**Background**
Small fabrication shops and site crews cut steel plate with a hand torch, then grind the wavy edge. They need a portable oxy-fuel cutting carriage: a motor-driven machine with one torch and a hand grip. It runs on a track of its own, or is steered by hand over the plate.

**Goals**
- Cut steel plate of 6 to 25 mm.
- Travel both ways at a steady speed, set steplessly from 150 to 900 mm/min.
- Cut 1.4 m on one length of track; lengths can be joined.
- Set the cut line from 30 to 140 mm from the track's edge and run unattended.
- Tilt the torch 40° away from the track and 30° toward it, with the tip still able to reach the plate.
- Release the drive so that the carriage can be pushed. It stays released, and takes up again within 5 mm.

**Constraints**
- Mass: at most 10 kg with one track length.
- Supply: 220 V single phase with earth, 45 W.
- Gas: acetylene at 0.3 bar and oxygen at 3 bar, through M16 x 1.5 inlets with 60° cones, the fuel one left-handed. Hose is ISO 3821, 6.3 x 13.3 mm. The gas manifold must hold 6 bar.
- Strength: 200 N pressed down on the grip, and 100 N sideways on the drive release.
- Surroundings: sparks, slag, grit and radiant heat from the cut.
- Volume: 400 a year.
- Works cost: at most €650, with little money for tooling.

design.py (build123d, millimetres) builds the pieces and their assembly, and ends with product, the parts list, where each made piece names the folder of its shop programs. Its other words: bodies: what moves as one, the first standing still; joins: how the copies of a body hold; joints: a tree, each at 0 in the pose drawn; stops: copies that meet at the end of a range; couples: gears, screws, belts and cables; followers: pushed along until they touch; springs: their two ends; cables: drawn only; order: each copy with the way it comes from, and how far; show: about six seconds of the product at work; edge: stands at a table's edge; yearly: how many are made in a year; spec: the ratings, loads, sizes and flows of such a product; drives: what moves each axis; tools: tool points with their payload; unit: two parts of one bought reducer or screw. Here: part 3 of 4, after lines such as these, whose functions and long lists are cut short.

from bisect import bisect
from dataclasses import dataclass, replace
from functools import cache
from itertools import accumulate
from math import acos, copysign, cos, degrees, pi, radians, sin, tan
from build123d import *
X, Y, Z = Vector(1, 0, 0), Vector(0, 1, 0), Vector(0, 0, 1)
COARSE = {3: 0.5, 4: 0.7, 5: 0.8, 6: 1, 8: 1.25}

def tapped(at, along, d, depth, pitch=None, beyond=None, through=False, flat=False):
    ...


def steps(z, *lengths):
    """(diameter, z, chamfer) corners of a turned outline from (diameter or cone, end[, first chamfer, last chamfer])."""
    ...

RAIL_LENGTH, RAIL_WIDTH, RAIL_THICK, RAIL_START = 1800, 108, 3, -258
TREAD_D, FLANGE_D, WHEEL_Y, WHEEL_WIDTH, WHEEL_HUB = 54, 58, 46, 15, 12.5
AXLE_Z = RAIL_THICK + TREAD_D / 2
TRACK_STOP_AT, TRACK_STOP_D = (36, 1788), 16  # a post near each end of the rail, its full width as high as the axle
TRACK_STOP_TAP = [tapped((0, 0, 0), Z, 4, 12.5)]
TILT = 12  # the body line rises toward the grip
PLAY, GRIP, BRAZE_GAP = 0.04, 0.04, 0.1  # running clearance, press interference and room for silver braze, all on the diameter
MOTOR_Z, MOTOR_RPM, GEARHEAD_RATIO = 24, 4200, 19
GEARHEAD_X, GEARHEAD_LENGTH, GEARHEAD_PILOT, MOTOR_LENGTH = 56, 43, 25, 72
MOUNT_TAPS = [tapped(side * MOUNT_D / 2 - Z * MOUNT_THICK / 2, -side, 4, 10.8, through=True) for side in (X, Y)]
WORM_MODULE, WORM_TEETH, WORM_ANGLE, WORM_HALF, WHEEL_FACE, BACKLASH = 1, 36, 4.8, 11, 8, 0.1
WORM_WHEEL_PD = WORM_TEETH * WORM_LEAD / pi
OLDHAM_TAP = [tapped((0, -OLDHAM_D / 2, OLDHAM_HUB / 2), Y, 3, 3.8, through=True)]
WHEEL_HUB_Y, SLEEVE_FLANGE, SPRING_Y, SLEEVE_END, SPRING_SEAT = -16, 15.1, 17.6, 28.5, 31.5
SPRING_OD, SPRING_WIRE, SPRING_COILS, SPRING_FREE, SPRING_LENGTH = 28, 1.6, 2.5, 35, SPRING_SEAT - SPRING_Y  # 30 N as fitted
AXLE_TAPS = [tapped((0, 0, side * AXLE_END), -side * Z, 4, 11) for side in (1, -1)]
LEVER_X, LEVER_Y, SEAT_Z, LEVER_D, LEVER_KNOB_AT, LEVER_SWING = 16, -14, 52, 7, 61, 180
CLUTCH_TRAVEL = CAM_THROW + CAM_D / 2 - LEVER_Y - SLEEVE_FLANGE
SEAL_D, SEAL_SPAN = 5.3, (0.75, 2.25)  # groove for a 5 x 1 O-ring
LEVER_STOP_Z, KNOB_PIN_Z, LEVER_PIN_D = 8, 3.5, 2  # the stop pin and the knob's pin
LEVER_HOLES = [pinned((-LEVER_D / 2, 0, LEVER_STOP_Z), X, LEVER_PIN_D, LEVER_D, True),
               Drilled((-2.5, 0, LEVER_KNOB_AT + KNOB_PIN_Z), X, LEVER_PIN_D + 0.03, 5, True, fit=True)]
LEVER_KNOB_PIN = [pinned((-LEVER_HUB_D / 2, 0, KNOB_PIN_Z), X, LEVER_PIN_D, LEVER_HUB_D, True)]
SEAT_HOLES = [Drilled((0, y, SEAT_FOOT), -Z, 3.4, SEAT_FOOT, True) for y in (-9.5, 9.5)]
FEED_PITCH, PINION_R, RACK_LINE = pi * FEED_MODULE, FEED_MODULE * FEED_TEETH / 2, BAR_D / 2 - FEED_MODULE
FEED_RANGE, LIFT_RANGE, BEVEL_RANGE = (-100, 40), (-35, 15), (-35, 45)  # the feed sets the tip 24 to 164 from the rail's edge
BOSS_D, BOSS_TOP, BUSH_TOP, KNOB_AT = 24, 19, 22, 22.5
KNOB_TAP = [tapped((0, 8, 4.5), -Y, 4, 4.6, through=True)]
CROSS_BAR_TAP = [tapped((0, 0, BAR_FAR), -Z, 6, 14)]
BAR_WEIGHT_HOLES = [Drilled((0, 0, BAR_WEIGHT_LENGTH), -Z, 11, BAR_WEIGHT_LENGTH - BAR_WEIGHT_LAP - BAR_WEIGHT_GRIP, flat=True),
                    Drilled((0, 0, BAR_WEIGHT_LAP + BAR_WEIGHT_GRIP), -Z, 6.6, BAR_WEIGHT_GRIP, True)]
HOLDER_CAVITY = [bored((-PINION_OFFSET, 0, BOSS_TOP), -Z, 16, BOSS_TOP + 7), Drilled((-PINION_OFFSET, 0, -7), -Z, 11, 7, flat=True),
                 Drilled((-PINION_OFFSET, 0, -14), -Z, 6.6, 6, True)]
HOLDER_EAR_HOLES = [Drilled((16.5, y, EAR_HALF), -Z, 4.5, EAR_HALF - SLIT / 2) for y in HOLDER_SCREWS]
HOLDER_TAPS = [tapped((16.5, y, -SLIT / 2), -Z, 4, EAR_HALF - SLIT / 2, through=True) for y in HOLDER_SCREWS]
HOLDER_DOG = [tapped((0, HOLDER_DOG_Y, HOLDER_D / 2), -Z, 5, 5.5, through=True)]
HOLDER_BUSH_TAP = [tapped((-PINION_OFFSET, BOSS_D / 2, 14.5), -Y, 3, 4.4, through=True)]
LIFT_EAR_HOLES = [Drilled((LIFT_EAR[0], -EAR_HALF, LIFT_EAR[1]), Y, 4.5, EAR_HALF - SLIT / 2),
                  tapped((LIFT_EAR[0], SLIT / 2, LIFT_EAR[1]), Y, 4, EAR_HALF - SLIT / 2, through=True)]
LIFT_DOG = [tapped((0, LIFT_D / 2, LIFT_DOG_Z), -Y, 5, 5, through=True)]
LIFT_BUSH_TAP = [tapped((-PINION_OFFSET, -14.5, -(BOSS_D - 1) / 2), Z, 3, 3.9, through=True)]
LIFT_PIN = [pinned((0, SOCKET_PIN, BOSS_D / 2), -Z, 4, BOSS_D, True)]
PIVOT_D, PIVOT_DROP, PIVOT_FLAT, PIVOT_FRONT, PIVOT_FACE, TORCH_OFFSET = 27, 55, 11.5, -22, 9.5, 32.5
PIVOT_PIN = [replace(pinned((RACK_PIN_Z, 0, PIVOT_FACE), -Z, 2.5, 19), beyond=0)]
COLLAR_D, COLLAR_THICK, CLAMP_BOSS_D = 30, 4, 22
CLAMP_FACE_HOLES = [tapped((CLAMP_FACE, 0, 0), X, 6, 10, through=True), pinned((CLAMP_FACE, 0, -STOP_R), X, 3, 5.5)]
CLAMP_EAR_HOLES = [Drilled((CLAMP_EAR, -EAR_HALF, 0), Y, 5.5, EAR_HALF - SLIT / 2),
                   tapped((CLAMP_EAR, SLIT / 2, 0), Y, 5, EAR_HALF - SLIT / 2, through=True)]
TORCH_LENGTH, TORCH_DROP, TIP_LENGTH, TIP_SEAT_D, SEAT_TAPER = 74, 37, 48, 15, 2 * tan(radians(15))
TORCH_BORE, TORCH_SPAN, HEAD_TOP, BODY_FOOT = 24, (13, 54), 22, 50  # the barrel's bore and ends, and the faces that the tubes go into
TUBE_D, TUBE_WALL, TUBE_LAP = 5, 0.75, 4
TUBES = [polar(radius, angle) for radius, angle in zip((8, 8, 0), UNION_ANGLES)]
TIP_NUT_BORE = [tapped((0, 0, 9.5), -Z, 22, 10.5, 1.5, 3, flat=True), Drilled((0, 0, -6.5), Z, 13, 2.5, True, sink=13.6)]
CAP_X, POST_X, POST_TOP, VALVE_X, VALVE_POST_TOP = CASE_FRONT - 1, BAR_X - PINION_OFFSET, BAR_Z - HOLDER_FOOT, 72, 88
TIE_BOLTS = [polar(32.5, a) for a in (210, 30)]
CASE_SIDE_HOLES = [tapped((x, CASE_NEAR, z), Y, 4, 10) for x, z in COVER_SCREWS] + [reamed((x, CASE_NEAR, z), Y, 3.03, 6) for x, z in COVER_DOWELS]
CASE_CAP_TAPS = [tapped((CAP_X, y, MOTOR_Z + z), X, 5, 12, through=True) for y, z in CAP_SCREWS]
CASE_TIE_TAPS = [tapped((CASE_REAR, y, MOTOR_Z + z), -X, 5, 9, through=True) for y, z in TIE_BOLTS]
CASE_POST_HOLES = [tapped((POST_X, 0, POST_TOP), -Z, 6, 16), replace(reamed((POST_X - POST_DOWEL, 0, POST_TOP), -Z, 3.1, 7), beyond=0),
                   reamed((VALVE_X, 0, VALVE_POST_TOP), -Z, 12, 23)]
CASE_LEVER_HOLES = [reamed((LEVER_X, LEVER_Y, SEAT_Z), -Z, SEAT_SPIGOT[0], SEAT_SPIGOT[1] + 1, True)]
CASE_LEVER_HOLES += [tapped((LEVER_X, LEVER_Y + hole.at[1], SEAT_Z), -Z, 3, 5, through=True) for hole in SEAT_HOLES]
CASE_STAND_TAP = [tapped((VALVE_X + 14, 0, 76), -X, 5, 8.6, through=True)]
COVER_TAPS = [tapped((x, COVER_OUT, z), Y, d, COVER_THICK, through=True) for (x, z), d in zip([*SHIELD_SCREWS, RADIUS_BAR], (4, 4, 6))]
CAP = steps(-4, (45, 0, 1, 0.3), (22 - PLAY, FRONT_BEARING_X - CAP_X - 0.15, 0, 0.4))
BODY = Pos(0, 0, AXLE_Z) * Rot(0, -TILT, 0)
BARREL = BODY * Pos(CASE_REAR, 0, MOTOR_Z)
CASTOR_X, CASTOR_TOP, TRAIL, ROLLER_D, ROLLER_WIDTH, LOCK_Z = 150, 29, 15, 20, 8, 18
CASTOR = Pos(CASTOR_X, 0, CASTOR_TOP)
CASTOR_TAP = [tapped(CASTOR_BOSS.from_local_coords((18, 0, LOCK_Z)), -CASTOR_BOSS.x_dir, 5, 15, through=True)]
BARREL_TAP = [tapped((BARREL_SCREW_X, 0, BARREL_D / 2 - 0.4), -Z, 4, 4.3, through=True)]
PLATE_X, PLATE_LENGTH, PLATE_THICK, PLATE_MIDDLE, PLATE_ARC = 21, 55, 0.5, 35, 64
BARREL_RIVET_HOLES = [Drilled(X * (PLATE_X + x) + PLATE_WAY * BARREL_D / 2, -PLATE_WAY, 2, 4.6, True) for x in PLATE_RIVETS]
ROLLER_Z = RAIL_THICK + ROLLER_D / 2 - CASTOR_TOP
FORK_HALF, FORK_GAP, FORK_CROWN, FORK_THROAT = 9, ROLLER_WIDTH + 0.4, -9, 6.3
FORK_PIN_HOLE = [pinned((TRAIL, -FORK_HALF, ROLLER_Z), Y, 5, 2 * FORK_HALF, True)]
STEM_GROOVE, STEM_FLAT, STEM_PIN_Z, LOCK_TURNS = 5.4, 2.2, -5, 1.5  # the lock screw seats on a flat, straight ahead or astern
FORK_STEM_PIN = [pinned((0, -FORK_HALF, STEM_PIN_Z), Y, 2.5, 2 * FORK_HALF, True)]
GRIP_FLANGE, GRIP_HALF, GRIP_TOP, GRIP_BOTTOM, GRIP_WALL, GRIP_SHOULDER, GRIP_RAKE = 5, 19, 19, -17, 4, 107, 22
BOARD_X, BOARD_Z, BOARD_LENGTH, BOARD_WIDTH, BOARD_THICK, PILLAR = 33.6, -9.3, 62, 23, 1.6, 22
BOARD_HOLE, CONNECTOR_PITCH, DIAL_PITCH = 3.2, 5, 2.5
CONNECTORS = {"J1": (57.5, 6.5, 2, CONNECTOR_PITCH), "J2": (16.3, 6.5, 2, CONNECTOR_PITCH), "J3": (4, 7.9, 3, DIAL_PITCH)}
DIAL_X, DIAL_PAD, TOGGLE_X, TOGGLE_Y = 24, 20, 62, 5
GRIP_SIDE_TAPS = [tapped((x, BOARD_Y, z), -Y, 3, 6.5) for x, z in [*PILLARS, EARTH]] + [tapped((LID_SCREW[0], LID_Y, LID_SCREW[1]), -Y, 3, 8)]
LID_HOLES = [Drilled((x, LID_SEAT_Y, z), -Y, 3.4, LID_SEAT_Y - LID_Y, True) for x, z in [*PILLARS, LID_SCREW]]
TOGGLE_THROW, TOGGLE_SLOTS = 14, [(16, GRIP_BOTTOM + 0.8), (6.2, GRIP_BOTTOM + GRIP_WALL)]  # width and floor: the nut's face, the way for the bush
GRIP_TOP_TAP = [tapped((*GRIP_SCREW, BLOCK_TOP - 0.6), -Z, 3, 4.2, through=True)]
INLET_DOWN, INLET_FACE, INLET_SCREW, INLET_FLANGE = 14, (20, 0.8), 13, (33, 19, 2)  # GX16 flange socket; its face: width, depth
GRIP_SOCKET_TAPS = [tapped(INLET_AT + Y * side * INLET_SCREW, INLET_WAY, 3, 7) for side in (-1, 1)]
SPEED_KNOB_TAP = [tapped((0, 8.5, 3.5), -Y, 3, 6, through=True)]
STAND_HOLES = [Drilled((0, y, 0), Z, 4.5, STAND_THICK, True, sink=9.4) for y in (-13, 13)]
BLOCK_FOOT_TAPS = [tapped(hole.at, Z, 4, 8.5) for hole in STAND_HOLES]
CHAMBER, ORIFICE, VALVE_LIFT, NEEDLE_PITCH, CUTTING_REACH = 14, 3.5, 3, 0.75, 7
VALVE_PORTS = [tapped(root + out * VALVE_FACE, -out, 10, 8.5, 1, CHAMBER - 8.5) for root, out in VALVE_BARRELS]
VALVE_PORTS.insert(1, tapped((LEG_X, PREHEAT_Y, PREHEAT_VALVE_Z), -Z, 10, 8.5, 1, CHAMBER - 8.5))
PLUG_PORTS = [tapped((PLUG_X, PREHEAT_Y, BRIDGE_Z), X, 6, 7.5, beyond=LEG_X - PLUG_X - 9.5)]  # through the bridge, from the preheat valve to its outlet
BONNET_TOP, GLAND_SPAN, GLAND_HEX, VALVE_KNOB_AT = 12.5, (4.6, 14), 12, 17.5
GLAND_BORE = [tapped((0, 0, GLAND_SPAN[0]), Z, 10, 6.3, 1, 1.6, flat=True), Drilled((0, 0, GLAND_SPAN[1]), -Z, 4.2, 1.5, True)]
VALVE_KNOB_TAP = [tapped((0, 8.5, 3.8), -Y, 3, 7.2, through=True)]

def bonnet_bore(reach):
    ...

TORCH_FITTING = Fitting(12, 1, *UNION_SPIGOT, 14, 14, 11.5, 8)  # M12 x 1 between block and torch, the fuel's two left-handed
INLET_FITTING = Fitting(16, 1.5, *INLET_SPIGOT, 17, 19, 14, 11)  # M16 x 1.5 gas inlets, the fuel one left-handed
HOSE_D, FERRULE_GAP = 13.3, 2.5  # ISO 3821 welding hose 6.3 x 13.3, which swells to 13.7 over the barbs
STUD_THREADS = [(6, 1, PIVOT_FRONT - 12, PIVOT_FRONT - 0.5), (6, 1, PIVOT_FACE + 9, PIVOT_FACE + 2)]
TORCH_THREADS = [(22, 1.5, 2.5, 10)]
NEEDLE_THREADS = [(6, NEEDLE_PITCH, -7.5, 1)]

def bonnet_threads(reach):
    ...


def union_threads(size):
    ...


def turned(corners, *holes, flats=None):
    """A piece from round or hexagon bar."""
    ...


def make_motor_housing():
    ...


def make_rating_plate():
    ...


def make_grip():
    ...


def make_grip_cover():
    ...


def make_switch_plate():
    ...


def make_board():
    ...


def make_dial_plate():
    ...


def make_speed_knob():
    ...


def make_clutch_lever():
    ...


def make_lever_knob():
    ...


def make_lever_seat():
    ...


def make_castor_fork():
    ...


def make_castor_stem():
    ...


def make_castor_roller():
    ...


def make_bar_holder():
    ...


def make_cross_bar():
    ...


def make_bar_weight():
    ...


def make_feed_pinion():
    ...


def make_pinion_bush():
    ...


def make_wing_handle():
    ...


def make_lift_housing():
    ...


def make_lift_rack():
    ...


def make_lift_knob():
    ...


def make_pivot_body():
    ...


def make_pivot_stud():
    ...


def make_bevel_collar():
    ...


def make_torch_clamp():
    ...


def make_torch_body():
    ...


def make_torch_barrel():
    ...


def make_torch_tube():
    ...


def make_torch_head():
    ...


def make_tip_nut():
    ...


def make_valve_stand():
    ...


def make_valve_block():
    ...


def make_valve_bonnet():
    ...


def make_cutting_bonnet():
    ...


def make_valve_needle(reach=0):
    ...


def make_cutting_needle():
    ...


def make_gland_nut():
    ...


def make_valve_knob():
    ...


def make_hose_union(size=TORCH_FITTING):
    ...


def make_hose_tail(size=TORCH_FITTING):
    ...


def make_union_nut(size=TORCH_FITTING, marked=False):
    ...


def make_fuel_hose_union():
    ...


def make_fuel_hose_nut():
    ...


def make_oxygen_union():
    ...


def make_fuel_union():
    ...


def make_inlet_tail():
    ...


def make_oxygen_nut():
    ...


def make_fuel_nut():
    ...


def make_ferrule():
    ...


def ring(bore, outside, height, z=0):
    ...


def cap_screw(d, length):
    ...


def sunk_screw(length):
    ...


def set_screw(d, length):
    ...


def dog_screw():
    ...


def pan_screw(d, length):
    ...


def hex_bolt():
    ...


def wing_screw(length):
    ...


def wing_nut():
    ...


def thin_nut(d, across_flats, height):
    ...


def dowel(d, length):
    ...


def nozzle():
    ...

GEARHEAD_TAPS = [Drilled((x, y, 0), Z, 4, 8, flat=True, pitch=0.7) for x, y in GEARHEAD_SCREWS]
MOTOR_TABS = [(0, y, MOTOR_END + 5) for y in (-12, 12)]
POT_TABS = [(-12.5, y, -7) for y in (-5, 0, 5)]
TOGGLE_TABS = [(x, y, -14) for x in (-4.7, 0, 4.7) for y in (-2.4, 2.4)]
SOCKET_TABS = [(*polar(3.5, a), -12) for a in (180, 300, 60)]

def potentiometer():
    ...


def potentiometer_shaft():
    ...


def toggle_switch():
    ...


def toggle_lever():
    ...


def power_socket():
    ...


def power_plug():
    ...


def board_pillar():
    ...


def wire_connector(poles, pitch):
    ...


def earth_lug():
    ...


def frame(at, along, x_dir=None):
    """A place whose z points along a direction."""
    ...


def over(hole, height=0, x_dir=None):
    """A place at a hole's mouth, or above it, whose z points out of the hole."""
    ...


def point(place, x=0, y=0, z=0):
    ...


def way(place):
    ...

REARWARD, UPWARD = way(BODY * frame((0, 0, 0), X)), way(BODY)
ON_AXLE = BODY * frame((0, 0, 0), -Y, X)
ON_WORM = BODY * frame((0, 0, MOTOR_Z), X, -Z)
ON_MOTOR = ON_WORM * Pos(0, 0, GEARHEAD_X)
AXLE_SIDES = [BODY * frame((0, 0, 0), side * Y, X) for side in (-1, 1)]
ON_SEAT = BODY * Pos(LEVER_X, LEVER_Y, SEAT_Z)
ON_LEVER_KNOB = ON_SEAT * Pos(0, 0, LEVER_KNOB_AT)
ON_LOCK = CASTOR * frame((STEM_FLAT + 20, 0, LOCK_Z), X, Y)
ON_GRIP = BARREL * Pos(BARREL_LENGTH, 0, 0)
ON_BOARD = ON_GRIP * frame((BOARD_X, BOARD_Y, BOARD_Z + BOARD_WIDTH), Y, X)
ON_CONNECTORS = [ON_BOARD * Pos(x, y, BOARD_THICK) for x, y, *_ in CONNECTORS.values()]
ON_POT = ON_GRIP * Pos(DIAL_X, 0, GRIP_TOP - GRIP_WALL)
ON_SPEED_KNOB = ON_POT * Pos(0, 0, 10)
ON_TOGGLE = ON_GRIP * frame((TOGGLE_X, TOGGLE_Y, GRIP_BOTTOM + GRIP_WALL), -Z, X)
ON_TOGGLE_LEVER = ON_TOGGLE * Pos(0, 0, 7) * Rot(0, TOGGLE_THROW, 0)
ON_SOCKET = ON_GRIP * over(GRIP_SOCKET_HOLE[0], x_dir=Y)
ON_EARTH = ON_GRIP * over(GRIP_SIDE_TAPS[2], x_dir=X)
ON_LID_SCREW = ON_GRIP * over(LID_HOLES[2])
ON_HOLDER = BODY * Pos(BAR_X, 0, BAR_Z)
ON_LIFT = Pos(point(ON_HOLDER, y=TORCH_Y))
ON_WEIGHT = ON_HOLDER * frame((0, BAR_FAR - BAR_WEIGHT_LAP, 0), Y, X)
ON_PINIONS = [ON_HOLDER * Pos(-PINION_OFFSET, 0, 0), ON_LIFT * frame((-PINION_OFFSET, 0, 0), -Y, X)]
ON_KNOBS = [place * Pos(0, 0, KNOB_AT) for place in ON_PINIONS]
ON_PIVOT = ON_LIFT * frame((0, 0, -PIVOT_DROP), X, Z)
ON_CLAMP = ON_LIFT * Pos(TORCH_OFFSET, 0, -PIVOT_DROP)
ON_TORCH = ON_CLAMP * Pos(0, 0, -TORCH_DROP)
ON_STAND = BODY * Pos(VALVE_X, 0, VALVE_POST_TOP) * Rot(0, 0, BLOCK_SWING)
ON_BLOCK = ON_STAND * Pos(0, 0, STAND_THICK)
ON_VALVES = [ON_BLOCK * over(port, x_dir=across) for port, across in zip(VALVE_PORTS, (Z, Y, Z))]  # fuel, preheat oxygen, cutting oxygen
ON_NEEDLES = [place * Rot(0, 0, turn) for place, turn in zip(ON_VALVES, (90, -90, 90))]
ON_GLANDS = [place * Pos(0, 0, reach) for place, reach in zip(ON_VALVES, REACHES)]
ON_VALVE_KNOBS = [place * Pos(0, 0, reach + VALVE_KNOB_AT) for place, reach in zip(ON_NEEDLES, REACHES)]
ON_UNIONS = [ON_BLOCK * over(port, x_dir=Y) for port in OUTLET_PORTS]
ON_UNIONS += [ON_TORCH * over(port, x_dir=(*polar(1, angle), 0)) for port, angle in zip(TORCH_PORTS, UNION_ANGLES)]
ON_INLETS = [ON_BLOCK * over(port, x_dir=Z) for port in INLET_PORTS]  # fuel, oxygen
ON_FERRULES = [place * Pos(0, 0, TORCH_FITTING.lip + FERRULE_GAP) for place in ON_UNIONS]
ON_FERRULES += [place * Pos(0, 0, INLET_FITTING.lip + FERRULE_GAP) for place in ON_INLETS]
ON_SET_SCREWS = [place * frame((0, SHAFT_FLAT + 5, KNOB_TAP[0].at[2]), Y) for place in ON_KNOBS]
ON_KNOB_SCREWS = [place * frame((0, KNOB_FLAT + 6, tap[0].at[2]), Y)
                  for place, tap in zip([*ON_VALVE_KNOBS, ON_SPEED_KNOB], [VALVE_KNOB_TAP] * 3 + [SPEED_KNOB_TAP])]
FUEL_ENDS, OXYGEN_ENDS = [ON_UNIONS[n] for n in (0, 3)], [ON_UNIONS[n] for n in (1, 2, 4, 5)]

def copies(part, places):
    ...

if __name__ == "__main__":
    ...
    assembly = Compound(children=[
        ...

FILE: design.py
        ON_SEAT * make_lever_seat(),  # Lever seat-1
        *copies(pan_screw(3, 8), [ON_SEAT * over(hole) for hole in SEAT_HOLES]),  # Seat screw
        ON_SEAT * make_clutch_lever(),  # Clutch lever-1
        ON_SEAT * Pos(0, 0, sum(SEAL_SPAN) / 2) * Torus(3, 0.5),  # Lever O-ring-1
        ON_SEAT * over(LEVER_HOLES[0], -5) * dowel(LEVER_PIN_D, 8),  # Lever pin-1
        ON_LEVER_KNOB * make_lever_knob(),  # Lever knob-1
        ON_LEVER_KNOB * over(LEVER_KNOB_PIN[0], -10.5) * dowel(LEVER_PIN_D, 10),  # Knob pin-1
        BARREL * make_motor_housing(),  # Motor housing-1
        BARREL * over(BARREL_TAP[0]) * pan_screw(4, 5),  # Barrel screw-1
        BARREL * Pos(PLATE_X, 0, 0) * Rot(PLATE_MIDDLE, 0, 0) * make_rating_plate(),  # Rating plate-1
        *copies(turned(steps(-4, (2, 0, 0.3, 0), (3.8, 1.2, 0, 0.8))), [BARREL * over(hole, PLATE_THICK) for hole in BARREL_RIVET_HOLES]),  # Drive rivet
        CASTOR * make_castor_stem(),  # Castor stem-1
        CASTOR * make_castor_fork(),  # Castor fork-1
        CASTOR * frame((TRAIL, 0, ROLLER_Z), Y) * make_castor_roller(),  # Castor roller-1
        CASTOR * over(FORK_PIN_HOLE[0], -2 * FORK_HALF) * dowel(5, 18),  # Roller pin-1
        CASTOR * over(FORK_STEM_PIN[0], -2 * FORK_HALF) * dowel(2.5, 18),  # Stem pin-1
        ON_LOCK * wing_screw(20),  # Castor lock screw-1
        ON_GRIP * make_grip(),  # Grip-1
        *copies(cap_screw(5, 100), [ON_GRIP * frame((GRIP_FLANGE, y, z), X) for y, z in TIE_BOLTS]),  # Tie bolt
        ON_GRIP * make_grip_cover(),  # Grip cover-1
        *copies(pan_screw(3, 8), [ON_GRIP * over(hole) for hole in LID_HOLES[:2]] + [ON_LID_SCREW * Pos(0, 0, 0.4)]),  # Grip screw
        ON_GRIP * over(GRIP_TOP_TAP[0]) * pan_screw(3, 5),  # Top screw-1
        ON_BOARD * make_board(),  # Board-1
        *copies(board_pillar(), [ON_GRIP * over(hole, BOARD_THICK) for hole in GRIP_SIDE_TAPS[:2]]),  # Board pillar
        *copies(wire_connector(2, CONNECTOR_PITCH), ON_CONNECTORS[:2]),  # Connector
        ON_CONNECTORS[2] * wire_connector(3, DIAL_PITCH),  # Dial connector-1
        ON_EARTH * earth_lug(),  # Earth lug-1
        *copies(ring(3.2, 6, 0.4), [ON_EARTH * Pos(0, 0, 0.8), ON_LID_SCREW]),  # Earth washer
        ON_EARTH * Pos(0, 0, 1.2) * pan_screw(3, 6),  # Earth screw-1
        ON_POT * potentiometer(),  # Potentiometer-1
        ON_POT * potentiometer_shaft(),  # Potentiometer shaft-1
        ON_GRIP * Pos(DIAL_X, 0, DIAL_PAD) * make_dial_plate(),  # Dial plate-1
        ON_GRIP * Pos(DIAL_X, 0, DIAL_PAD + 1.5) * thin_nut(7, 10, 2.5),  # Dial nut-1
        ON_SPEED_KNOB * make_speed_knob(),  # Speed knob-1
        ON_TOGGLE * toggle_switch(),  # Direction switch-1
        ON_TOGGLE_LEVER * toggle_lever(),  # Switch lever-1
        ON_GRIP * Pos(TOGGLE_X, TOGGLE_Y, GRIP_BOTTOM) * make_switch_plate(),  # Switch plate-1
        ON_GRIP * frame((TOGGLE_X, TOGGLE_Y, GRIP_BOTTOM), -Z, X) * thin_nut(6, 10, 3),  # Switch nut-1
        ON_SOCKET * power_socket(),  # Power socket-1
        ON_SOCKET * power_plug(),  # Power plug-1
        *copies(pan_screw(3, 8), [ON_GRIP * over(hole, INLET_FLANGE[2]) for hole in GRIP_SOCKET_TAPS]),  # Socket screw
        ON_HOLDER * make_bar_holder(),  # Bar holder-1
        ON_HOLDER * over(HOLDER_CAVITY[2]) * cap_screw(6, 20),  # Post screw-1
        *copies(cap_screw(4, 12), [ON_HOLDER * over(hole) for hole in HOLDER_EAR_HOLES] + [ON_LIFT * over(LIFT_EAR_HOLES[0])]),  # Slit screw
        *copies(dog_screw(), [ON_HOLDER * over(HOLDER_DOG[0], 0.8), ON_LIFT * over(LIFT_DOG[0], 1.3)]),  # Dog screw
        ON_HOLDER * frame((0, 0, 0), Y, X) * make_cross_bar(),  # Cross bar-1
        ON_WEIGHT * make_bar_weight(),  # Bar weight-1
        ON_WEIGHT * over(BAR_WEIGHT_HOLES[1]) * cap_screw(6, 20),  # Weight screw-1
        *copies(make_feed_pinion(), ON_PINIONS),  # Feed pinion
        *copies(make_pinion_bush(), ON_PINIONS),  # Pinion bush
        *copies(set_screw(3, 4), [ON_HOLDER * over(HOLDER_BUSH_TAP[0], -PLAY / 2), ON_LIFT * over(LIFT_BUSH_TAP[0], 0.5 - PLAY / 2)]),  # Bush screw
        *copies(ring(8.4, 16, 0.5, 0), [place * Pos(0, 0, BUSH_TOP) for place in ON_PINIONS]),  # Wave washer
        ON_KNOBS[0] * make_wing_handle(),  # Wing handle-1
        *copies(set_screw(4, 5), ON_SET_SCREWS),  # Set screw
        ON_LIFT * make_lift_housing(),  # Lift housing-1
        ON_LIFT * over(LIFT_PIN[0], -BOSS_D) * dowel(4, 24),  # Bar pin-1
        ON_KNOBS[1] * make_lift_knob(),  # Lift knob-1
        ON_LIFT * make_lift_rack(),  # Lift rack-1
        ON_PIVOT * make_pivot_body(),  # Pivot body-1
        ON_PIVOT * over(PIVOT_PIN[0], -18) * dowel(2.5, 16),  # Rack pin-1
        ON_PIVOT * make_pivot_stud(),  # Pivot stud-1
        ON_PIVOT * frame((0, 0, PIVOT_FRONT), -Z) * ring(6.4, 12, 1.6),  # Pivot washer-1
        ON_PIVOT * frame((0, 0, PIVOT_FRONT - 1.6), -Z, X) * wing_nut(),  # Bevel wing nut-1
        ON_PIVOT * frame((0, 0, PIVOT_FACE + COLLAR_THICK + 0.2), -Z, Y) * make_bevel_collar(),  # Bevel collar-1
        ON_CLAMP * make_torch_clamp(),  # Torch clamp-1
        ON_CLAMP * over(CLAMP_FACE_HOLES[1], -5) * dowel(3, 8),  # Stop pin-1
        ON_CLAMP * over(CLAMP_EAR_HOLES[0], x_dir=(1, 0, -2)) * wing_screw(12),  # Torch wing screw-1
        ON_TORCH * make_torch_body(),  # Torch body-1
        *copies(make_torch_tube(), [ON_TORCH * Pos(x, y, HEAD_TOP - TUBE_LAP) for x, y in TUBES]),  # Torch tube
        ON_TORCH * make_torch_head(),  # Torch head-1
        ON_TORCH * make_torch_barrel(),  # Torch barrel-1
        ON_TORCH * nozzle(),  # Tip-1
        ON_TORCH * make_tip_nut(),  # Tip nut-1
        ON_STAND * make_valve_stand(),  # Valve stand-1
        BODY * over(CASE_STAND_TAP[0], 2 - PLAY / 2) * hex_bolt(),  # Stand bolt-1
        *copies(sunk_screw(14), [ON_STAND * over(hole, -0.22) for hole in STAND_HOLES]),  # Stand screw
        ON_BLOCK * make_valve_block(),  # Valve block-1
        *copies(set_screw(6, 6), [ON_BLOCK * over(port) for port in PLUG_PORTS]),  # Passage plug
        *copies(make_valve_bonnet(), ON_VALVES[:2]),  # Valve bonnet
        ON_VALVES[2] * make_cutting_bonnet(),  # Cutting bonnet-1
        *copies(make_valve_needle(), ON_NEEDLES[:2]),  # Valve needle
        ON_NEEDLES[2] * make_cutting_needle(),  # Cutting needle-1
        *copies(Torus(2.75, 0.75), [place * Pos(0, 0, BONNET_TOP - 1) for place in ON_GLANDS]),  # Stem O-ring
        *copies(make_gland_nut(), ON_GLANDS),  # Gland nut
        *copies(make_valve_knob(), ON_VALVE_KNOBS),  # Valve knob
        *copies(set_screw(3, 6), ON_KNOB_SCREWS),  # Knob screw
        *copies(make_hose_union(), OXYGEN_ENDS),  # Hose union
        *copies(make_fuel_hose_union(), FUEL_ENDS),  # Fuel hose union
        *copies(make_hose_tail(), ON_UNIONS),  # Hose tail
        *copies(make_union_nut(), OXYGEN_ENDS),  # Union nut
        *copies(make_fuel_hose_nut(), FUEL_ENDS),  # Fuel hose nut
        ON_INLETS[0] * make_fuel_union(),  # Fuel union-1
        ON_INLETS[1] * make_oxygen_union(),  # Oxygen union-1
        *copies(make_inlet_tail(), ON_INLETS),  # Inlet tail
        ON_INLETS[0] * make_fuel_nut(),  # Fuel nut-1
        ON_INLETS[1] * make_oxygen_nut(),  # Oxygen nut-1
        *copies(make_ferrule(), ON_FERRULES),  # Ferrule
    ])


# ---- The product
def each(piece, *numbers):
    return [f"{piece}-{number}" for number in numbers]


def first(*pieces):
    return [f"{piece}-1" for piece in pieces]


def threads(holes=(), outside=()):
    inner = [{"male": False, "d": h.d, "pitch": h.pitch, "from": Vector(h.at), "to": Vector(h.at) + h.along * h.depth} for h in holes if h.pitch]
    outer = [{"male": True, "d": d, "pitch": pitch, "from": (0, 0, start), "to": (0, 0, end)} for d, pitch, start, end in outside]
    return {"threads": inner + outer} if inner or outer else {}


def made(name, material, finish, holes=(), outside=()):
    return {name: {"folder": name.lower().replace(" ", "_"), "material": material, "finish": finish, **threads(holes, outside)}}


def bought(name, material, finish, grams, holes=(), outside=()):
    return {"bought": name, "material": material, "finish": finish, "grams": grams, **threads(holes, outside)}


def joint(name, kind, on, moves, place, **more):
    return {"name": name, "type": kind, "on": on, "moves": moves, "at": place.position, "axis": way(place), **more}


def put(names, direction=None, travel=30):
    step = {"put": [names] if isinstance(names, str) else names}
    return {**step, "from": direction, "travel": travel} if direction else step


def aside(name, steps_aside, direction, travel, **more):
    return [{"group": name, "steps": steps_aside}, {**put("@" + name, direction, travel), **more}]


def valve_steps(number, bonnet, needle):
    out = way(ON_VALVES[number - 1])
    return aside(f"valve {number}", [
        put(bonnet), put(needle, -out, 65), put(f"Stem O-ring-{number}", out), put(f"Gland nut-{number}", out),
        put(f"Valve knob-{number}", out), put(f"Knob screw-{number}", way(ON_KNOB_SCREWS[number - 1]))], out, 40)


def hose_end_steps(*numbers):
    order = []
    for n in numbers:
        out = way(ON_FERRULES[n])
        order += aside(f"hose end {n + 1}", [put(TAILS[n]), put(UNION_NUTS[n], out, 40), put(f"Ferrule-{n + 1}", out)], out, 40)
    return order


def hose_ends(*numbers):
    return [name for n in numbers for name in (UNIONS[n], TAILS[n], UNION_NUTS[n], f"Ferrule-{n + 1}")]


def hose(number, finish, near_block, near_torch):
    start, end = ON_FERRULES[number], ON_FERRULES[number + 3]
    return {"d": HOSE_D, "finish": finish, "through": [["carriage", point(start, z=14.5), way(start)], *[["carriage", p] for p in near_block],
                                                       *[["torch", p] for p in near_torch], ["torch", point(end, z=14.5), -way(end)]]}


def trailing(d, finish, place, height, *points):
    return {"d": d, "finish": finish, "through": [["carriage", point(place, z=height), way(place)], *[["carriage", p] for p in points]]}


def wire(colour, start, route, end):
    """A 0.5 mm2 lead; its route is given in the grip's frame."""
    return {"d": 1.4, "finish": f"{colour} plastic", "through": [["carriage", p] for p in (start, *[point(ON_GRIP, *p) for p in route], end)]}


def contact(connector, pin):
    poles, pitch = CONNECTORS[f"J{connector}"][2:]
    return point(ON_CONNECTORS[connector - 1], 0, ((poles + 1) / 2 - pin) * pitch, 9.8)


def switch_tab(number):
    return point(ON_TOGGLE, *TOGGLE_TABS[number])


CAST_ALLOY, ALLOY, SHEET_ALLOY, BRASS, CAST_BRASS = "aluminium A356", "aluminium 6061-T6", "aluminium 5052-H32", "brass C360", "brass CC754S"
C45, FREE_STEEL, STAINLESS, BRONZE = "steel C45", "free-cutting steel 11SMnPb30", "stainless steel 303", "phosphor bronze"
TOUGH_STEEL = "alloy steel 42CrMo4"  # bar that is bought quenched and tempered
PAINT = "#a9b6bc paint"
GEARED_MOTOR = "DC motor 110 V 30 W 4200 rpm with 42 mm planetary gearbox 19:1"
OLDHAM = "Oldham coupling 15 x 16, bores 8, 1 N m"
POT = "insulated potentiometer 16 mm 100k linear 0.25 W for 250 V mains, nylon case and flatted shaft, tested at 4 kV"
TOGGLE, MAINS_PLUG = "toggle switch DPDT on-off-on 250 V 3 A", "GX16 3-pole locking plug and two-hole flange socket 250 V 5 A"
TOP_SPEED = MOTOR_RPM / GEARHEAD_RATIO / WORM_TEETH * pi * TREAD_D / 60
# From the bearing cap against one track stop to the castor's roller against the other
TRAVEL_RANGE = (RAIL_START + TRACK_STOP_AT[0] + TRACK_STOP_D / 2 - (CAP_X + CAP[0][1]) / cos(radians(TILT)),
                RAIL_START + TRACK_STOP_AT[1] - TRACK_STOP_D / 2 - CASTOR_X - TRAIL - ROLLER_D / 2)
VALVES = ("fuel valve", "preheat valve", "cutting valve")
NEEDLES = ("Valve needle-1", "Valve needle-2", "Cutting needle-1")
BONNETS = ("Valve bonnet-1", "Valve bonnet-2", "Cutting bonnet-1")
TAILS = [*each("Hose tail", *range(1, 7)), *each("Inlet tail", 1, 2)]
UNIONS = ["Fuel hose union-1", *each("Hose union", 1, 2), "Fuel hose union-2", *each("Hose union", 3, 4), *first("Fuel union", "Oxygen union")]
UNION_NUTS = ["Fuel hose nut-1", *each("Union nut", 1, 2), "Fuel hose nut-2", *each("Union nut", 3, 4), *first("Fuel nut", "Oxygen nut")]
SHUT = -360 * VALVE_LIFT / NEEDLE_PITCH

product = {
    "name": "Portable gas cutting carriage",
    "yearly": 400,
    "pieces": {
        **made("Rail", SHEET_ALLOY, "aluminium"),
        **made("Track stop", FREE_STEEL, "zinc steel", TRACK_STOP_TAP),
        # Grey iron, as worm gear cases are: it keeps the bearing seats beside the flame, and its weight on the axle gives the wheels their grip.
        **made("Gear case", "cast iron", PAINT, CASE_SIDE_HOLES + CASE_CAP_TAPS + CASE_TIE_TAPS + CASE_POST_HOLES + CASE_LEVER_HOLES + CASE_STAND_TAP),
        **made("Gasket", "card", "dark grey card"),  # oil-proof gasket paper, drawn unsqueezed
        **made("Case cover", ALLOY, PAINT, COVER_TAPS),
        **made("Heat shield", "steel DC01", "#87918f paint"),
        **made("Bearing cap", ALLOY, PAINT),
        **made("Worm shaft", C45, "steel"),
        **made("Motor flange", ALLOY, "aluminium", MOUNT_TAPS),
        **made("Worm wheel", BRONZE, "bronze"),
        **made("Axle", C45, "steel", AXLE_TAPS),
        **made("Clutch sleeve", TOUGH_STEEL, "blackened steel"),
        **made("Clutch spring", "spring steel", "steel"),
        **made("Clutch lever", TOUGH_STEEL, "zinc steel"),
        **made("Lever knob", ALLOY, "aluminium"),
        **made("Lever seat", BRASS, "brass"),
        **made("Road wheel", C45, "#5e4237 steel"),  # the tread's knurl is cut but not drawn
        **made("Motor housing", CAST_ALLOY, PAINT, CASTOR_TAP + BARREL_TAP),
        **made("Rating plate", SHEET_ALLOY, "#2b3f6e paint"),
        **made("Castor stem", TOUGH_STEEL, "zinc steel"),
        **made("Castor fork", BRASS, "brass"),
        **made("Castor roller", FREE_STEEL, "zinc steel"),
        **made("Grip", CAST_ALLOY, PAINT, GRIP_SIDE_TAPS + GRIP_TOP_TAP + GRIP_SOCKET_TAPS),
        **made("Grip cover", CAST_ALLOY, PAINT),
        **made("Switch plate", SHEET_ALLOY, "aluminium"),
        **made("Board", "FR4", "green plastic"),
        **made("Dial plate", BRASS, "brass"),
        **made("Speed knob", ALLOY, "aluminium", SPEED_KNOB_TAP),
        **made("Bar holder", CAST_BRASS, "brass", HOLDER_TAPS + HOLDER_DOG + HOLDER_BUSH_TAP),
        **made("Cross bar", C45, "chrome", CROSS_BAR_TAP),
        **made("Bar weight", FREE_STEEL, "zinc steel"),
        **made("Feed pinion", C45, "blackened steel"),
        **made("Pinion bush", BRONZE, "bronze"),
        **made("Wing handle", ALLOY, "aluminium", KNOB_TAP),
        **made("Lift housing", CAST_BRASS, "brass", LIFT_EAR_HOLES + LIFT_DOG + LIFT_BUSH_TAP),
        **made("Lift rack", C45, "blackened steel"),
        **made("Lift knob", ALLOY, PAINT, KNOB_TAP),
        **made("Pivot body", BRASS, "brass"),
        **made("Pivot stud", STAINLESS, "stainless steel", outside=STUD_THREADS),
        **made("Bevel collar", STAINLESS, "stainless steel"),
        **made("Torch clamp", CAST_BRASS, "brass", CLAMP_FACE_HOLES + CLAMP_EAR_HOLES),
        **made("Torch body", BRASS, "brass"),
        **made("Torch tube", "brass C260", "brass"),
        **made("Torch head", BRASS, "brass", outside=TORCH_THREADS),
        **made("Torch barrel", BRASS, "brass"),
        **made("Tip nut", BRASS, "brass", TIP_NUT_BORE),
        **made("Valve stand", ALLOY, PAINT),
        **made("Valve block", CAST_BRASS, "brass", BLOCK_FOOT_TAPS + VALVE_PORTS + PLUG_PORTS),
        **made("Valve bonnet", BRASS, "brass", bonnet_bore(0), bonnet_threads(0)),
        **made("Cutting bonnet", BRASS, "brass", bonnet_bore(CUTTING_REACH), bonnet_threads(CUTTING_REACH)),
        **made("Valve needle", STAINLESS, "stainless steel", outside=NEEDLE_THREADS),
        **made("Cutting needle", STAINLESS, "stainless steel", outside=NEEDLE_THREADS),
        **made("Gland nut", BRASS, "brass", GLAND_BORE),
        **made("Valve knob", ALLOY, "aluminium", VALVE_KNOB_TAP),
        **made("Hose union", BRASS, "brass", outside=union_threads(TORCH_FITTING)),
        **made("Hose tail", BRASS, "brass"),
        **made("Union nut", BRASS, "brass", TORCH_FITTING.nut_bore),
        **made("Fuel hose union", BRASS, "brass", outside=union_threads(TORCH_FITTING)),  # its M12 is cut left-handed
        **made("Fuel hose nut", BRASS, "brass", TORCH_FITTING.nut_bore),  # tapped left-handed
        **made("Fuel union", BRASS, "brass", outside=union_threads(INLET_FITTING)),  # its M16 is cut left-handed
        **made("Oxygen union", BRASS, "brass", outside=union_threads(INLET_FITTING)),
        **made("Inlet tail", BRASS, "brass"),
        **made("Fuel nut", BRASS, "brass", INLET_FITTING.nut_bore),  # tapped left-handed
        **made("Oxygen nut", BRASS, "brass", INLET_FITTING.nut_bore),
        **made("Ferrule", "brass C260", "brass"),
        "Gearhead": bought(GEARED_MOTOR, "steel", "zinc steel", 230, GEARHEAD_TAPS),
        "Gearhead output": bought(GEARED_MOTOR, "steel", "steel", 130),
        "Motor": bought(GEARED_MOTOR, "steel", "black paint", 430),
        "Armature": bought(GEARED_MOTOR, "steel", "copper", 250),
        "Coupling hub": bought(OLDHAM, "aluminium", "aluminium", 2.2, OLDHAM_TAP),
        "Coupling disc": bought(OLDHAM, "acetal (POM)", "black plastic", 0.7),
        "Tip": bought("one-piece three-cone nozzle-mix acetylene cutting nozzle, 30 degree seat", "copper", "copper", 55),
        "Worm bearing inner": {"bought": "BEARING 608"},
        "Worm bearing outer": {"bought": "BEARING 608"},
        "Axle bearing inner": {"bought": "BEARING 6001"},
        "Axle bearing outer": {"bought": "BEARING 6001"},
        "Felt ring": bought("felt sealing washer 11 x 20 x 1.5", "felt", "white felt", 0.2),
        "Axle clip": {"bought": "DIN6799 12"},
        "Spring washer": bought("shim ring DIN 988 20 x 28 x 1", "steel", "steel", 2.4),
        "Clutch key": bought("parallel key DIN 6885 A 5x5x12", "steel", "steel", 2),
        "Wheel key": bought("parallel key DIN 6885 A 3x3x8", "steel", "steel", 0.5),
        "Wheel washer": bought("wide washer 4.3 x 14 x 1.2", "steel", "blackened steel", 1.3),
        "Wheel screw": {"bought": "ISO7380 M4x10"},
        "Cover screw": {"bought": "ISO10642 M4x14"},
        "Stand screw": {"bought": "ISO10642 M4x14"},
        "Track stop screw": {"bought": "ISO10642 M4x14"},
        "Dowel": {"bought": "ISO2338 3x10"},
        "Lever pin": {"bought": "ISO2338 2x8"},
        "Knob pin": {"bought": "ISO2338 2x10"},
        "Stem pin": {"bought": "ISO2338 2.5x18"},
        "Roller pin": {"bought": "ISO2338 5x18"},
        "Bar pin": {"bought": "ISO2338 4x24"},
        "Rack pin": {"bought": "ISO2338 2.5x16"},
        "Stop pin": {"bought": "ISO2338 3x8"},
        "Shield washer": {"bought": "ISO7089 M4"},
        "Shield lock washer": bought("spring lock washer DIN 127 B 4", "steel", "zinc steel", 0.2),
        "Shield screw": {"bought": "ISO7045 M4x8"},
        "Radius bar washer": {"bought": "ISO7089 M6", "finish": "blackened steel"},
        "Radius bar screw": {"bought": "ISO7380 M6x6", "finish": "blackened steel"},
        "Gearhead screw": {"bought": "ISO4762 M4x10"},
        "Flange screw": {"bought": "ISO4762 M4x16"},
        "Slit screw": {"bought": "ISO4762 M4x12"},
        "Post screw": {"bought": "ISO4762 M6x20"},
        "Weight screw": {"bought": "ISO4762 M6x20"},
        "Tie bolt": {"bought": "ISO4762 M5x100"},
        "Cap screw": {"bought": "ISO7380 M5x12"},
        "Seat screw": {"bought": "ISO7045 M3x8"},
        "Grip screw": {"bought": "ISO7045 M3x8"},
        "Socket screw": {"bought": "ISO7045 M3x8"},
        "Barrel screw": {"bought": "ISO7045 M4x5"},
        "Top screw": {"bought": "ISO7045 M3x5", "finish": "blackened steel"},
        "Earth screw": {"bought": "ISO7045 M3x6"},
        "Set screw": {"bought": "ISO4026 M4x5"},
        "Hub screw": {"bought": "ISO4026 M3x4"},
        "Bush screw": {"bought": "ISO4026 M3x4"},
        "Knob screw": {"bought": "ISO4026 M3x6"},
        "Passage plug": {"bought": "ISO4026 M6x6", "material": "brass", "finish": "brass"},
        "Stand bolt": {"bought": "ISO4017 M5x10"},
        "Wave washer": {"bought": "DIN137 M8"},
        "Pivot washer": {"bought": "ISO7089 M6"},
        "Bevel wing nut": {"bought": "DIN315 M6"},

        "Stem O-ring": {"bought": "ORING 4x1.5", "material": "rubber EPDM"},
        "Lever O-ring": {"bought": "ORING 5x1", "material": "rubber NBR"},
        "Switch nut": {"bought": "ISO4035 M6x0.75"},
        "Dial nut": bought("panel nut M7 x 0.75", "steel", "zinc steel", 1, [tapped((0, 0, 0), Z, 7, 2.5, 0.75)]),
        "Dog screw": bought("dog point set screw ISO 4028 M5x8", "steel", "blackened steel", 1, outside=[(5, 0.8, 0, -5.5)]),
        "Castor lock screw": bought("wing screw DIN 316 M5x20", "steel", "zinc steel", 7, outside=[(5, 0.8, 0, -20)]),
        "Torch wing screw": bought("wing screw DIN 316 M5x12", "steel", "zinc steel", 6, outside=[(5, 0.8, 0, -12)]),
        "Board pillar": bought("nylon spacer M3 x 22 male-female", "PA6", "white plastic", 0.7, [tapped((0, 0, PILLAR), -Z, 3, 9)], [(3, 0.5, 0, -7)]),
        "Connector": bought("keyed 2-pole wire-to-board connector 5 mm 250 V 3 A", "PA6", "white plastic", 0.8),
        "Dial connector": bought("keyed 3-pole wire-to-board connector 2.5 mm 250 V 3 A", "PA6", "white plastic", 1.2),
        "Drive rivet": bought("hammer drive rivet 2 x 4", "steel", "zinc steel", 0.2),
        "Earth lug": bought("ring terminal M3 for the earth wire", "copper", "tin", 0.25),
        "Earth washer": bought("toothed lock washer DIN 6797 A 3.2", "steel", "zinc steel", 0.06),
        "Potentiometer": bought(POT, "PA6", "black plastic", 4, outside=[(7, 0.75, 0, 9.5)]),
        "Potentiometer shaft": bought(POT, "PA6", "black plastic", 0.8),
        "Direction switch": bought(TOGGLE, "PA6", "blue plastic", 5, outside=[(6, 0.75, 0, 9)]),
        "Switch lever": bought(TOGGLE, "brass", "chrome", 1),
        "Power socket": bought(MAINS_PLUG, "zinc", "chrome", 14),
        "Power plug": bought(MAINS_PLUG, "PA6", "black plastic", 18),
    },
    "bodies": {"rail": ["Rail-1", *each("Track stop", 1, 2), *each("Track stop screw", 1, 2)], "carriage": [
        *first("Gear case", "Gasket", "Case cover", "Heat shield", "Radius bar washer", "Radius bar screw", "Gearhead", "Motor", "Motor flange",
               "Bearing cap", "Lever seat", "Motor housing", "Barrel screw", "Rating plate", "Grip", "Top screw", "Grip cover", "Board",
               "Dial connector", "Earth lug", "Earth screw", "Potentiometer", "Dial plate", "Dial nut", "Direction switch", "Switch nut",
               "Power socket", "Power plug", "Bar holder", "Post screw", "Dog screw", "Pinion bush", "Bush screw", "Wave washer", "Switch plate",
               "Valve stand", "Stand bolt", "Valve block"),
        *[name for piece, count in {
            "Cover screw": 6, "Dowel": 3, "Shield washer": 2, "Shield lock washer": 2, "Shield screw": 2, "Gearhead screw": 4, "Flange screw": 2,
            "Worm bearing outer": 2, "Cap screw": 4, "Axle bearing outer": 2, "Felt ring": 2, "Seat screw": 2, "Drive rivet": 2, "Tie bolt": 2, "Grip screw": 3,
            "Board pillar": 2, "Connector": 2, "Earth washer": 2, "Socket screw": 2, "Slit screw": 2, "Stand screw": 2, "Passage plug": 1,
            "Stem O-ring": 3, "Gland nut": 3,
        }.items() for name in each(piece, *range(1, count + 1))], *BONNETS, *hose_ends(0, 1, 2, 6, 7)],
        # The worm wheel idles on the axle, and turns with it only while the sleeve's teeth are in
        "axle": [*first("Axle", "Worm wheel", "Axle clip", "Clutch key", "Clutch spring", "Spring washer"),
                 *[name for piece in ("Axle bearing inner", "Wheel key", "Road wheel", "Wheel washer", "Wheel screw") for name in each(piece, 1, 2)]],
        "worm": [*first("Worm shaft", "Coupling disc", "Gearhead output"),
                 *[name for piece in ("Worm bearing inner", "Coupling hub", "Hub screw") for name in each(piece, 1, 2)]],
        "armature": ["Armature-1"],
        "sleeve": ["Clutch sleeve-1"],
        "lever": first("Clutch lever", "Lever O-ring", "Lever pin", "Lever knob", "Knob pin"),
        "castor": first("Castor stem", "Castor fork", "Stem pin", "Roller pin"),
        "castor lock": ["Castor lock screw-1"],
        "roller": ["Castor roller-1"],
        "dial": [*first("Potentiometer shaft", "Speed knob"), "Knob screw-4"],
        "toggle": ["Switch lever-1"],
        "cross pinion": [*first("Feed pinion", "Wing handle"), "Set screw-1"],
        "cross slide": [*first("Cross bar", "Bar weight", "Weight screw", "Lift housing", "Bar pin"), "Slit screw-3", "Dog screw-2", "Pinion bush-2", "Bush screw-2", "Wave washer-2"],
        "lift pinion": ["Feed pinion-2", "Lift knob-1", "Set screw-2"],
        "lift slide": first("Lift rack", "Pivot body", "Rack pin"),
        "torch": [*first("Torch clamp", "Pivot stud", "Pivot washer", "Bevel wing nut", "Bevel collar", "Stop pin", "Torch wing screw", "Torch body",
                         "Torch head", "Torch barrel", "Tip", "Tip nut"), *each("Torch tube", 1, 2, 3), *hose_ends(3, 4, 5)],
        **{valve: [NEEDLES[n], f"Valve knob-{n + 1}", f"Knob screw-{n + 1}"] for n, valve in enumerate(VALVES)},
    },
    "joins": [
        *[[pin, "Case cover-1", "press"] for pin in each("Dowel", 1, 2)], ["Dowel-3", "Bar holder-1", "press"],
        *[[ring_, "Worm shaft-1", "press"] for ring_ in each("Worm bearing inner", 1, 2)],
        *[[ring_, "Axle-1", "press"] for ring_ in each("Axle bearing inner", 1, 2)],
        *[[rivet, "Motor housing-1", "press"] for rivet in each("Drive rivet", 1, 2)],  # held by flutes that are not drawn
        *[[connector, "Board-1", "solder"] for connector in [*each("Connector", 1, 2), "Dial connector-1"]],
        *[[f"Ferrule-{n + 1}", tail, "crimp"] for n, tail in enumerate(TAILS)],  # crimped over the hose but drawn round
        *[[fitting, "Valve block-1", "glue"] for fitting in [*BONNETS, "Passage plug-1"]],  # oxygen-safe thread sealant
        *[[screw, seat, "glue"] for screw, seat in [  # thread locker that a key undoes
            ("Hub screw-1", "Coupling hub-1"), ("Hub screw-2", "Coupling hub-2"), ("Wheel screw-1", "Axle-1"), ("Wheel screw-2", "Axle-1"),
            ("Dog screw-1", "Bar holder-1"), ("Dog screw-2", "Lift housing-1"), ("Weight screw-1", "Cross bar-1"),
            ("Set screw-1", "Wing handle-1"), ("Set screw-2", "Lift knob-1"), *zip(each("Knob screw", 1, 2, 3), each("Valve knob", 1, 2, 3))]],
        # The unions and the torch's tubes and barrel are silver brazed with a flame, before any other part goes on
        *[[union, "Torch body-1" if union in UNIONS[3:6] else "Valve block-1", "solder"] for union in UNIONS],
        *[[tube, end, "solder"] for tube in [*each("Torch tube", 1, 2, 3), "Torch barrel-1"] for end in first("Torch body", "Torch head")],
        ["Axle clip-1", "Axle-1", "snap"], ["Lever pin-1", "Clutch lever-1", "press"], ["Knob pin-1", "Lever knob-1", "press"],
        ["Castor stem-1", "Castor fork-1", "press"], ["Stem pin-1", "Castor fork-1", "press"], ["Roller pin-1", "Castor fork-1", "press"],
        ["Bar pin-1", "Lift housing-1", "press"],
        ["Lift rack-1", "Pivot body-1", "press"], ["Rack pin-1", "Pivot body-1", "press"],
        ["Pivot stud-1", "Torch clamp-1", "solder"],  # screwed home and silver brazed, as the flame is near
        ["Bevel collar-1", "Torch clamp-1", "press"],  # with the zero tick set to the index
        ["Stop pin-1", "Torch clamp-1", "press"], ["Torch clamp-1", "Torch barrel-1", "clamp"],
    ],
    "joints": [
        # A post at each end of the rail stops the carriage with all three wheels still on it.
        joint("travel", "slide", "rail", "carriage", frame((0, 0, AXLE_Z), X), lifts_off=True,
              range=TRAVEL_RANGE),
        joint("axle", "hinge", "carriage", "axle", AXLE_SIDES[1]),
        joint("worm", "hinge", "carriage", "worm", ON_WORM),
        joint("armature", "hinge", "carriage", "armature", ON_MOTOR * Pos(0, 0, GEARHEAD_LENGTH)),
        # At 0 it drives, at 180 it rolls free; there the spring presses the eccentric past its dead centre, against the stop.
        joint("clutch", "hinge", "carriage", "lever", ON_SEAT * frame((0, 0, 0), -Z), range=[0, LEVER_SWING], holds_by=first("Lever O-ring", "Lever seat")),
        # The teeth are clear after 1.4 of the sleeve's travel, and drop in again every 12 degrees, within 3 mm either way along the rail.
        joint("sleeve", "slide", "axle", "sleeve", ON_AXLE, range=[0, CLUTCH_TRAVEL]),
        # Locked on a flat for the rail; backed off for steering by hand, the screw still keeps the stem in by its groove.
        joint("castor lock", "screw", "carriage", "castor lock", ON_LOCK, pitch=COARSE[5], range=[0, 360 * LOCK_TURNS]),
        joint("swivel", "hinge", "carriage", "castor", CASTOR, after={"castor lock": 360 * LOCK_TURNS}, holds_by=first("Castor lock screw", "Castor stem")),
        joint("roller", "hinge", "castor", "roller", CASTOR * frame((TRAIL, 0, ROLLER_Z), Y)),
        joint("speed", "hinge", "carriage", "dial", ON_POT, range=[-135, 135]),
        joint("direction", "hinge", "carriage", "toggle", ON_TOGGLE * frame((0, 0, 7), -Y), range=[0, 2 * TOGGLE_THROW],
              holds_by=first("Direction switch", "Switch lever")),
        # The feed runs from the torch beside the road wheel until the bar's weight is near the holder.
        joint("cross feed", "slide", "carriage", "cross slide", ON_HOLDER * frame((0, 0, 0), Y), range=FEED_RANGE, holds_by=first("Bar holder", "Cross bar")),
        joint("cross handle", "hinge", "carriage", "cross pinion", ON_PINIONS[0]),
        # A tilted torch's tip stands up to 25 higher, and the lower half of the lift brings it down to the plate again.
        joint("lift", "slide", "cross slide", "lift slide", ON_LIFT, range=LIFT_RANGE, holds_by=first("Lift housing", "Lift rack")),
        joint("lift knob", "hinge", "cross slide", "lift pinion", ON_PINIONS[1]),
        # It tilts 45 degrees away from the carriage, and 35 toward it, where the tip comes to the road wheel.
        joint("bevel", "hinge", "lift slide", "torch", ON_CLAMP * frame((0, 0, 0), -X), range=BEVEL_RANGE, holds_by=first("Torch clamp", "Pivot body")),
        *[joint(valve, "screw", "carriage", valve, place, pitch=NEEDLE_PITCH, range=[SHUT, 0]) for valve, place in zip(VALVES, ON_VALVES)],
    ],
    "stops": [
        {"joint": "travel", "at": TRAVEL_RANGE[0], "between": ["Track stop-1", "Bearing cap-1"]},
        {"joint": "travel", "at": TRAVEL_RANGE[1], "between": ["Track stop-2", "Castor roller-1"]},
        *[{"joint": "clutch", "at": end, "between": first("Lever pin", "Lever seat")} for end in (0, LEVER_SWING)],
        {"joint": "castor lock", "at": 0, "between": first("Castor lock screw", "Castor stem")},
        *[{"joint": "cross feed", "at": end, "between": ["Cross bar-1", "Dog screw-1"]} for end in FEED_RANGE],
        *[{"joint": "lift", "at": end, "between": ["Lift rack-1", "Dog screw-2"]} for end in LIFT_RANGE],
        *[{"joint": "bevel", "at": end, "between": first("Stop pin", "Pivot body")} for end in BEVEL_RANGE],
        *[{"joint": valve, "at": SHUT, "between": [needle, "Valve block-1"]} for valve, needle in zip(VALVES, NEEDLES)],
    ],
    "couples": [
        {"follows": "axle", "drive": "travel", "between": ["Road wheel-1", "Rail-1"], "friction": True, "ratio": 360 / pi / TREAD_D},
        {"follows": "roller", "drive": "travel", "between": ["Castor roller-1", "Rail-1"], "friction": True, "ratio": 360 / pi / ROLLER_D},
        {"follows": "worm", "drive": "axle", "ratio": -WORM_TEETH, "between": first("Worm shaft", "Worm wheel")},
        {"follows": "armature", "drive": "worm", "ratio": GEARHEAD_RATIO, "between": first("Armature", "Gearhead output"), "unit": True},
        {"follows": "cross handle", "drive": "cross feed", "ratio": degrees(1 / PINION_R), "between": first("Feed pinion", "Cross bar")},
        {"follows": "lift knob", "drive": "lift", "ratio": degrees(1 / PINION_R), "between": ["Feed pinion-2", "Lift rack-1"]},
    ],
    "followers": [{"joint": "sleeve", "between": first("Clutch sleeve", "Clutch lever"), "toward": -1}],
    "springs": [{"copy": "Clutch spring-1", "from": ["sleeve", point(ON_AXLE, z=SPRING_Y)], "to": ["axle", point(ON_AXLE, z=SPRING_Y + SPRING_LENGTH)]}],
    # The wheels slip before the gears reach their limit, so the ratings are those of their grip; the worm holds without a brake.
    "drives": [{"joint": "travel", "by": first("Motor", "Armature"), "rated": 12, "peak": 20, "speed": TOP_SPEED}],
    "tools": [{"on": "Tip-1", "at": point(ON_TORCH, z=-TIP_LENGTH), "payload_kg": 0.15}],  # the torch's share of its three hoses
    # Mains, 220 V AC, 0.5 A: plug and socket; live and neutral to J1, the 1 A fuse, the varistor and the X2 capacitor; earth to its own screw in the grip,
    # on the longest lead. A toothed washer under its third screw earths the grip's cover.
    # Motor rail, 12 to 110 V DC, 0.4 A, held to 0.55 A: bridge, reservoir and a MOSFET that chops at 21 kHz; through two chokes and J2
    # to the middle of the direction switch, whose centre position cuts both leads to the motor.
    # The first five are gas hoses, which lead from the supply to the block and from the block to the torch
    # Flashback arrestors with their non-return valves belong to the gas supply, at its regulators
    "cables": [
        hose(0, "#a02a35 rubber", [(10, -8, 241), (-22, -20, 287), (-59, -38, 316), (-96, -62, 332)], [(-126, -96, 326), (-109, -120, 304), (-74, -134, 280), (-38, -137, 244), (-21, -130, 205)]),
        hose(1, "black rubber", [(17, 15, 252), (-6, 4, 303), (-34, -12, 343), (-60, -42, 371)], [(-80, -76, 375), (-70, -106, 318), (-45, -109, 266), (-19, -108, 215)]),
        hose(2, "black rubber", [(36, -13, 258), (21, -25, 316), (0, -44, 360), (-26, -66, 380)], [(-56, -95, 376), (-61, -121, 320), (-40, -125, 274), (-14, -125, 221)]),
        trailing(HOSE_D, "#6b3a32 rubber", ON_FERRULES[6], 14.5, (87, 193, 84), (110, 255, 57), (122, 320, 30), (150, 382, 12), (202, 428, 7), (331, 478, 7)),
        trailing(HOSE_D, "#4a332e rubber", ON_FERRULES[7], 14.5, (125, 166, 112), (162, 212, 76), (203, 256, 41), (252, 303, 18), (305, 352, 8), (357, 416, 7)),
        trailing(7, "black rubber", ON_SOCKET, 41, (335, 10, 152), (365, 40, 125), (385, 100, 60), (400, 160, 6), (440, 200, 4)),
        wire("brown", point(ON_SOCKET, *SOCKET_TABS[1]), [(97, 5, 2), (95, 11, 3), (92, 8, 4.5)], contact(1, 1)),
        wire("blue", point(ON_SOCKET, *SOCKET_TABS[2]), [(97, 6, 7), (95, 12, 9), (92, 8, 10)], contact(1, 2)),
        wire("green", point(ON_SOCKET, *SOCKET_TABS[0]), [(97, 1, -3), (96, 8, -6), (99, 13, -3), (102, 9, -3), (98, 0, -1), (97, -5, 3)], point(ON_EARTH, 0, -8, 0.8)),
        wire("red", contact(2, 2), [(50, 8, 9.7), (54, 11, 9), (60, 9, 8), (62, 7.4, 4)], switch_tab(2)),
        wire("black", contact(2, 1), [(50, 7, 5), (54, 6, 7), (59, 3, 8), (62, 2.6, 4)], switch_tab(3)),
        wire("yellow", switch_tab(0), [(59, 5.5, 3), (65, 4.5, 3)], switch_tab(5)),
        wire("yellow", switch_tab(1), [(59, 4.5, 4.5), (63, 6.5, 3.5)], switch_tab(4)),
        wire("red", switch_tab(0), [(54, 9, 3.5), (42, 10, 2), (20, 11, 0), (5, 12, 0)], point(ON_MOTOR, *MOTOR_TABS[1])),
        wire("black", switch_tab(1), [(54, 5, 2.5), (46, 6, -0.5), (34, 5.5, -1), (20, -4, -1), (5, -11, 0)], point(ON_MOTOR, *MOTOR_TABS[0])),
        wire("white", contact(3, 1), [(37, 6, 1), (30, 4, 0.5), (20, -3, 2), (12, -5, 3)], point(ON_POT, *POT_TABS[0])),
        wire("grey", contact(3, 2), [(37, 7, 5), (30, 5, 2.5), (20, 1, 3), (12, 0, 3.5)], point(ON_POT, *POT_TABS[1])),
        wire("violet", contact(3, 3), [(37, 8, 9), (30, 8, 4), (12, 5, 3)], point(ON_POT, *POT_TABS[2])),
    ],
    "order": [
        put("Gear case-1"),
        *aside("worm", [put("Worm shaft-1"), put(first("Worm bearing inner", "Worm bearing outer"), -REARWARD),
                        put(["Worm bearing inner-2", "Worm bearing outer-2"], REARWARD), put("Coupling hub-1", REARWARD), put("Hub screw-1", -Y)], -REARWARD, 90),
        put("Bearing cap-1", -REARWARD), put(each("Cap screw", 1, 2, 3, 4), -REARWARD),
        *aside("geared motor", [put(first("Gearhead", "Gearhead output", "Motor", "Armature")), put("Motor flange-1", -REARWARD),
                                put(each("Gearhead screw", 1, 2, 3, 4), -REARWARD), put("Coupling hub-2", -REARWARD), put("Hub screw-2", -UPWARD),
                                put("Coupling disc-1", -REARWARD)], REARWARD, 70),
        put("Flange screw-1", -UPWARD, 40), put("Flange screw-2", Y),
        put("Felt ring-2", -Y, 90),
        *aside("axle", [put("Axle-1"), put("Spring washer-1", Y, 100), put("Clutch spring-1", Y, 100), put("Clutch key-1", REARWARD), put("Clutch sleeve-1", Y, 95),
                        put("Worm wheel-1", Y, 70), put("Axle clip-1", -REARWARD), put(first("Axle bearing inner", "Axle bearing outer"), -Y),
                        put(["Axle bearing inner-2", "Axle bearing outer-2"], Y)], -Y, 100,
               lead=pi * WORM_WHEEL_PD / tan(radians(WORM_ANGLE)), at=ON_AXLE.position),
        *aside("lever", [put("Clutch lever-1"), put("Lever O-ring-1", UPWARD, 75), put("Lever seat-1", UPWARD, 100), put("Lever pin-1", -REARWARD),
                         put("Lever knob-1", UPWARD), put("Knob pin-1", -REARWARD)], UPWARD, 70),
        put(each("Seat screw", 1, 2), UPWARD), put("Gasket-1", -Y), put("Felt ring-1", -Y),
        *aside("cover", [put("Case cover-1"), put(each("Dowel", 1, 2), Y)], -Y, 30),
        put(each("Cover screw", *range(1, 7)), -Y), put([*each("Shield washer", 1, 2), "Radius bar washer-1"], -Y),
        put("Radius bar screw-1", -Y), put("Heat shield-1", -Y), put(each("Shield lock washer", 1, 2), -Y), put(each("Shield screw", 1, 2), -Y),
        put(each("Wheel key", 1, 2), REARWARD),
        *[put(f"{piece}-{n}", side) for n, side in ((1, -Y), (2, Y)) for piece in ("Road wheel", "Wheel washer", "Wheel screw")],
        *aside("barrel", [put("Motor housing-1"), put("Barrel screw-1", UPWARD), put("Rating plate-1", way(BARREL * over(BARREL_RIVET_HOLES[0]))),
                          put(each("Drive rivet", 1, 2), way(BARREL * over(BARREL_RIVET_HOLES[0])))], REARWARD, 100),
        *aside("grip", [put("Grip-1"), put("Top screw-1", UPWARD), {"put": first("Potentiometer", "Potentiometer shaft"), "path": [UPWARD * -17.5, REARWARD * -45]},
                        put("Dial plate-1", UPWARD), put("Dial nut-1", UPWARD), put("Speed knob-1", UPWARD), put("Knob screw-4", Y),
                        put("Earth lug-1", Y, 40), put("Earth washer-1", Y, 40), put("Earth screw-1", Y, 45),
                        *aside("board", [put("Board-1"), put([*each("Connector", 1, 2), "Dial connector-1"], Y)], Y, 40), put(each("Board pillar", 1, 2), Y, 45),
                        *aside("switch", [put(first("Direction switch", "Switch lever")),
                                          *[{"put": [name], "path": [UPWARD * -6, way(ON_TOGGLE_LEVER) * 25]} for name in first("Switch plate", "Switch nut")]], Y, 40),
                        put(first("Power socket", "Power plug"), way(ON_SOCKET)), put(each("Socket screw", 1, 2), way(ON_SOCKET), 50)], REARWARD, 30),
        put(each("Tie bolt", 1, 2), REARWARD, 110), put("Grip cover-1", Y), put("Earth washer-2", Y), put(each("Grip screw", 1, 2, 3), Y),
        *aside("castor", [put("Castor fork-1"), put("Castor stem-1", Z), put("Stem pin-1", -Y), put("Castor roller-1", -Z), put("Roller pin-1", -Y)], -Z, 35),
        put("Castor lock screw-1", X),
        *aside("holder", [put("Bar holder-1"), put("Dowel-3", -UPWARD)], UPWARD, 30), put("Post screw-1", UPWARD, 60),
        *aside("cross slide", [put("Lift housing-1"), put("Cross bar-1", Y), put("Bar pin-1", Z)], -Y, 185),
        put(["Dog screw-1", *each("Slit screw", 1, 2)], UPWARD),
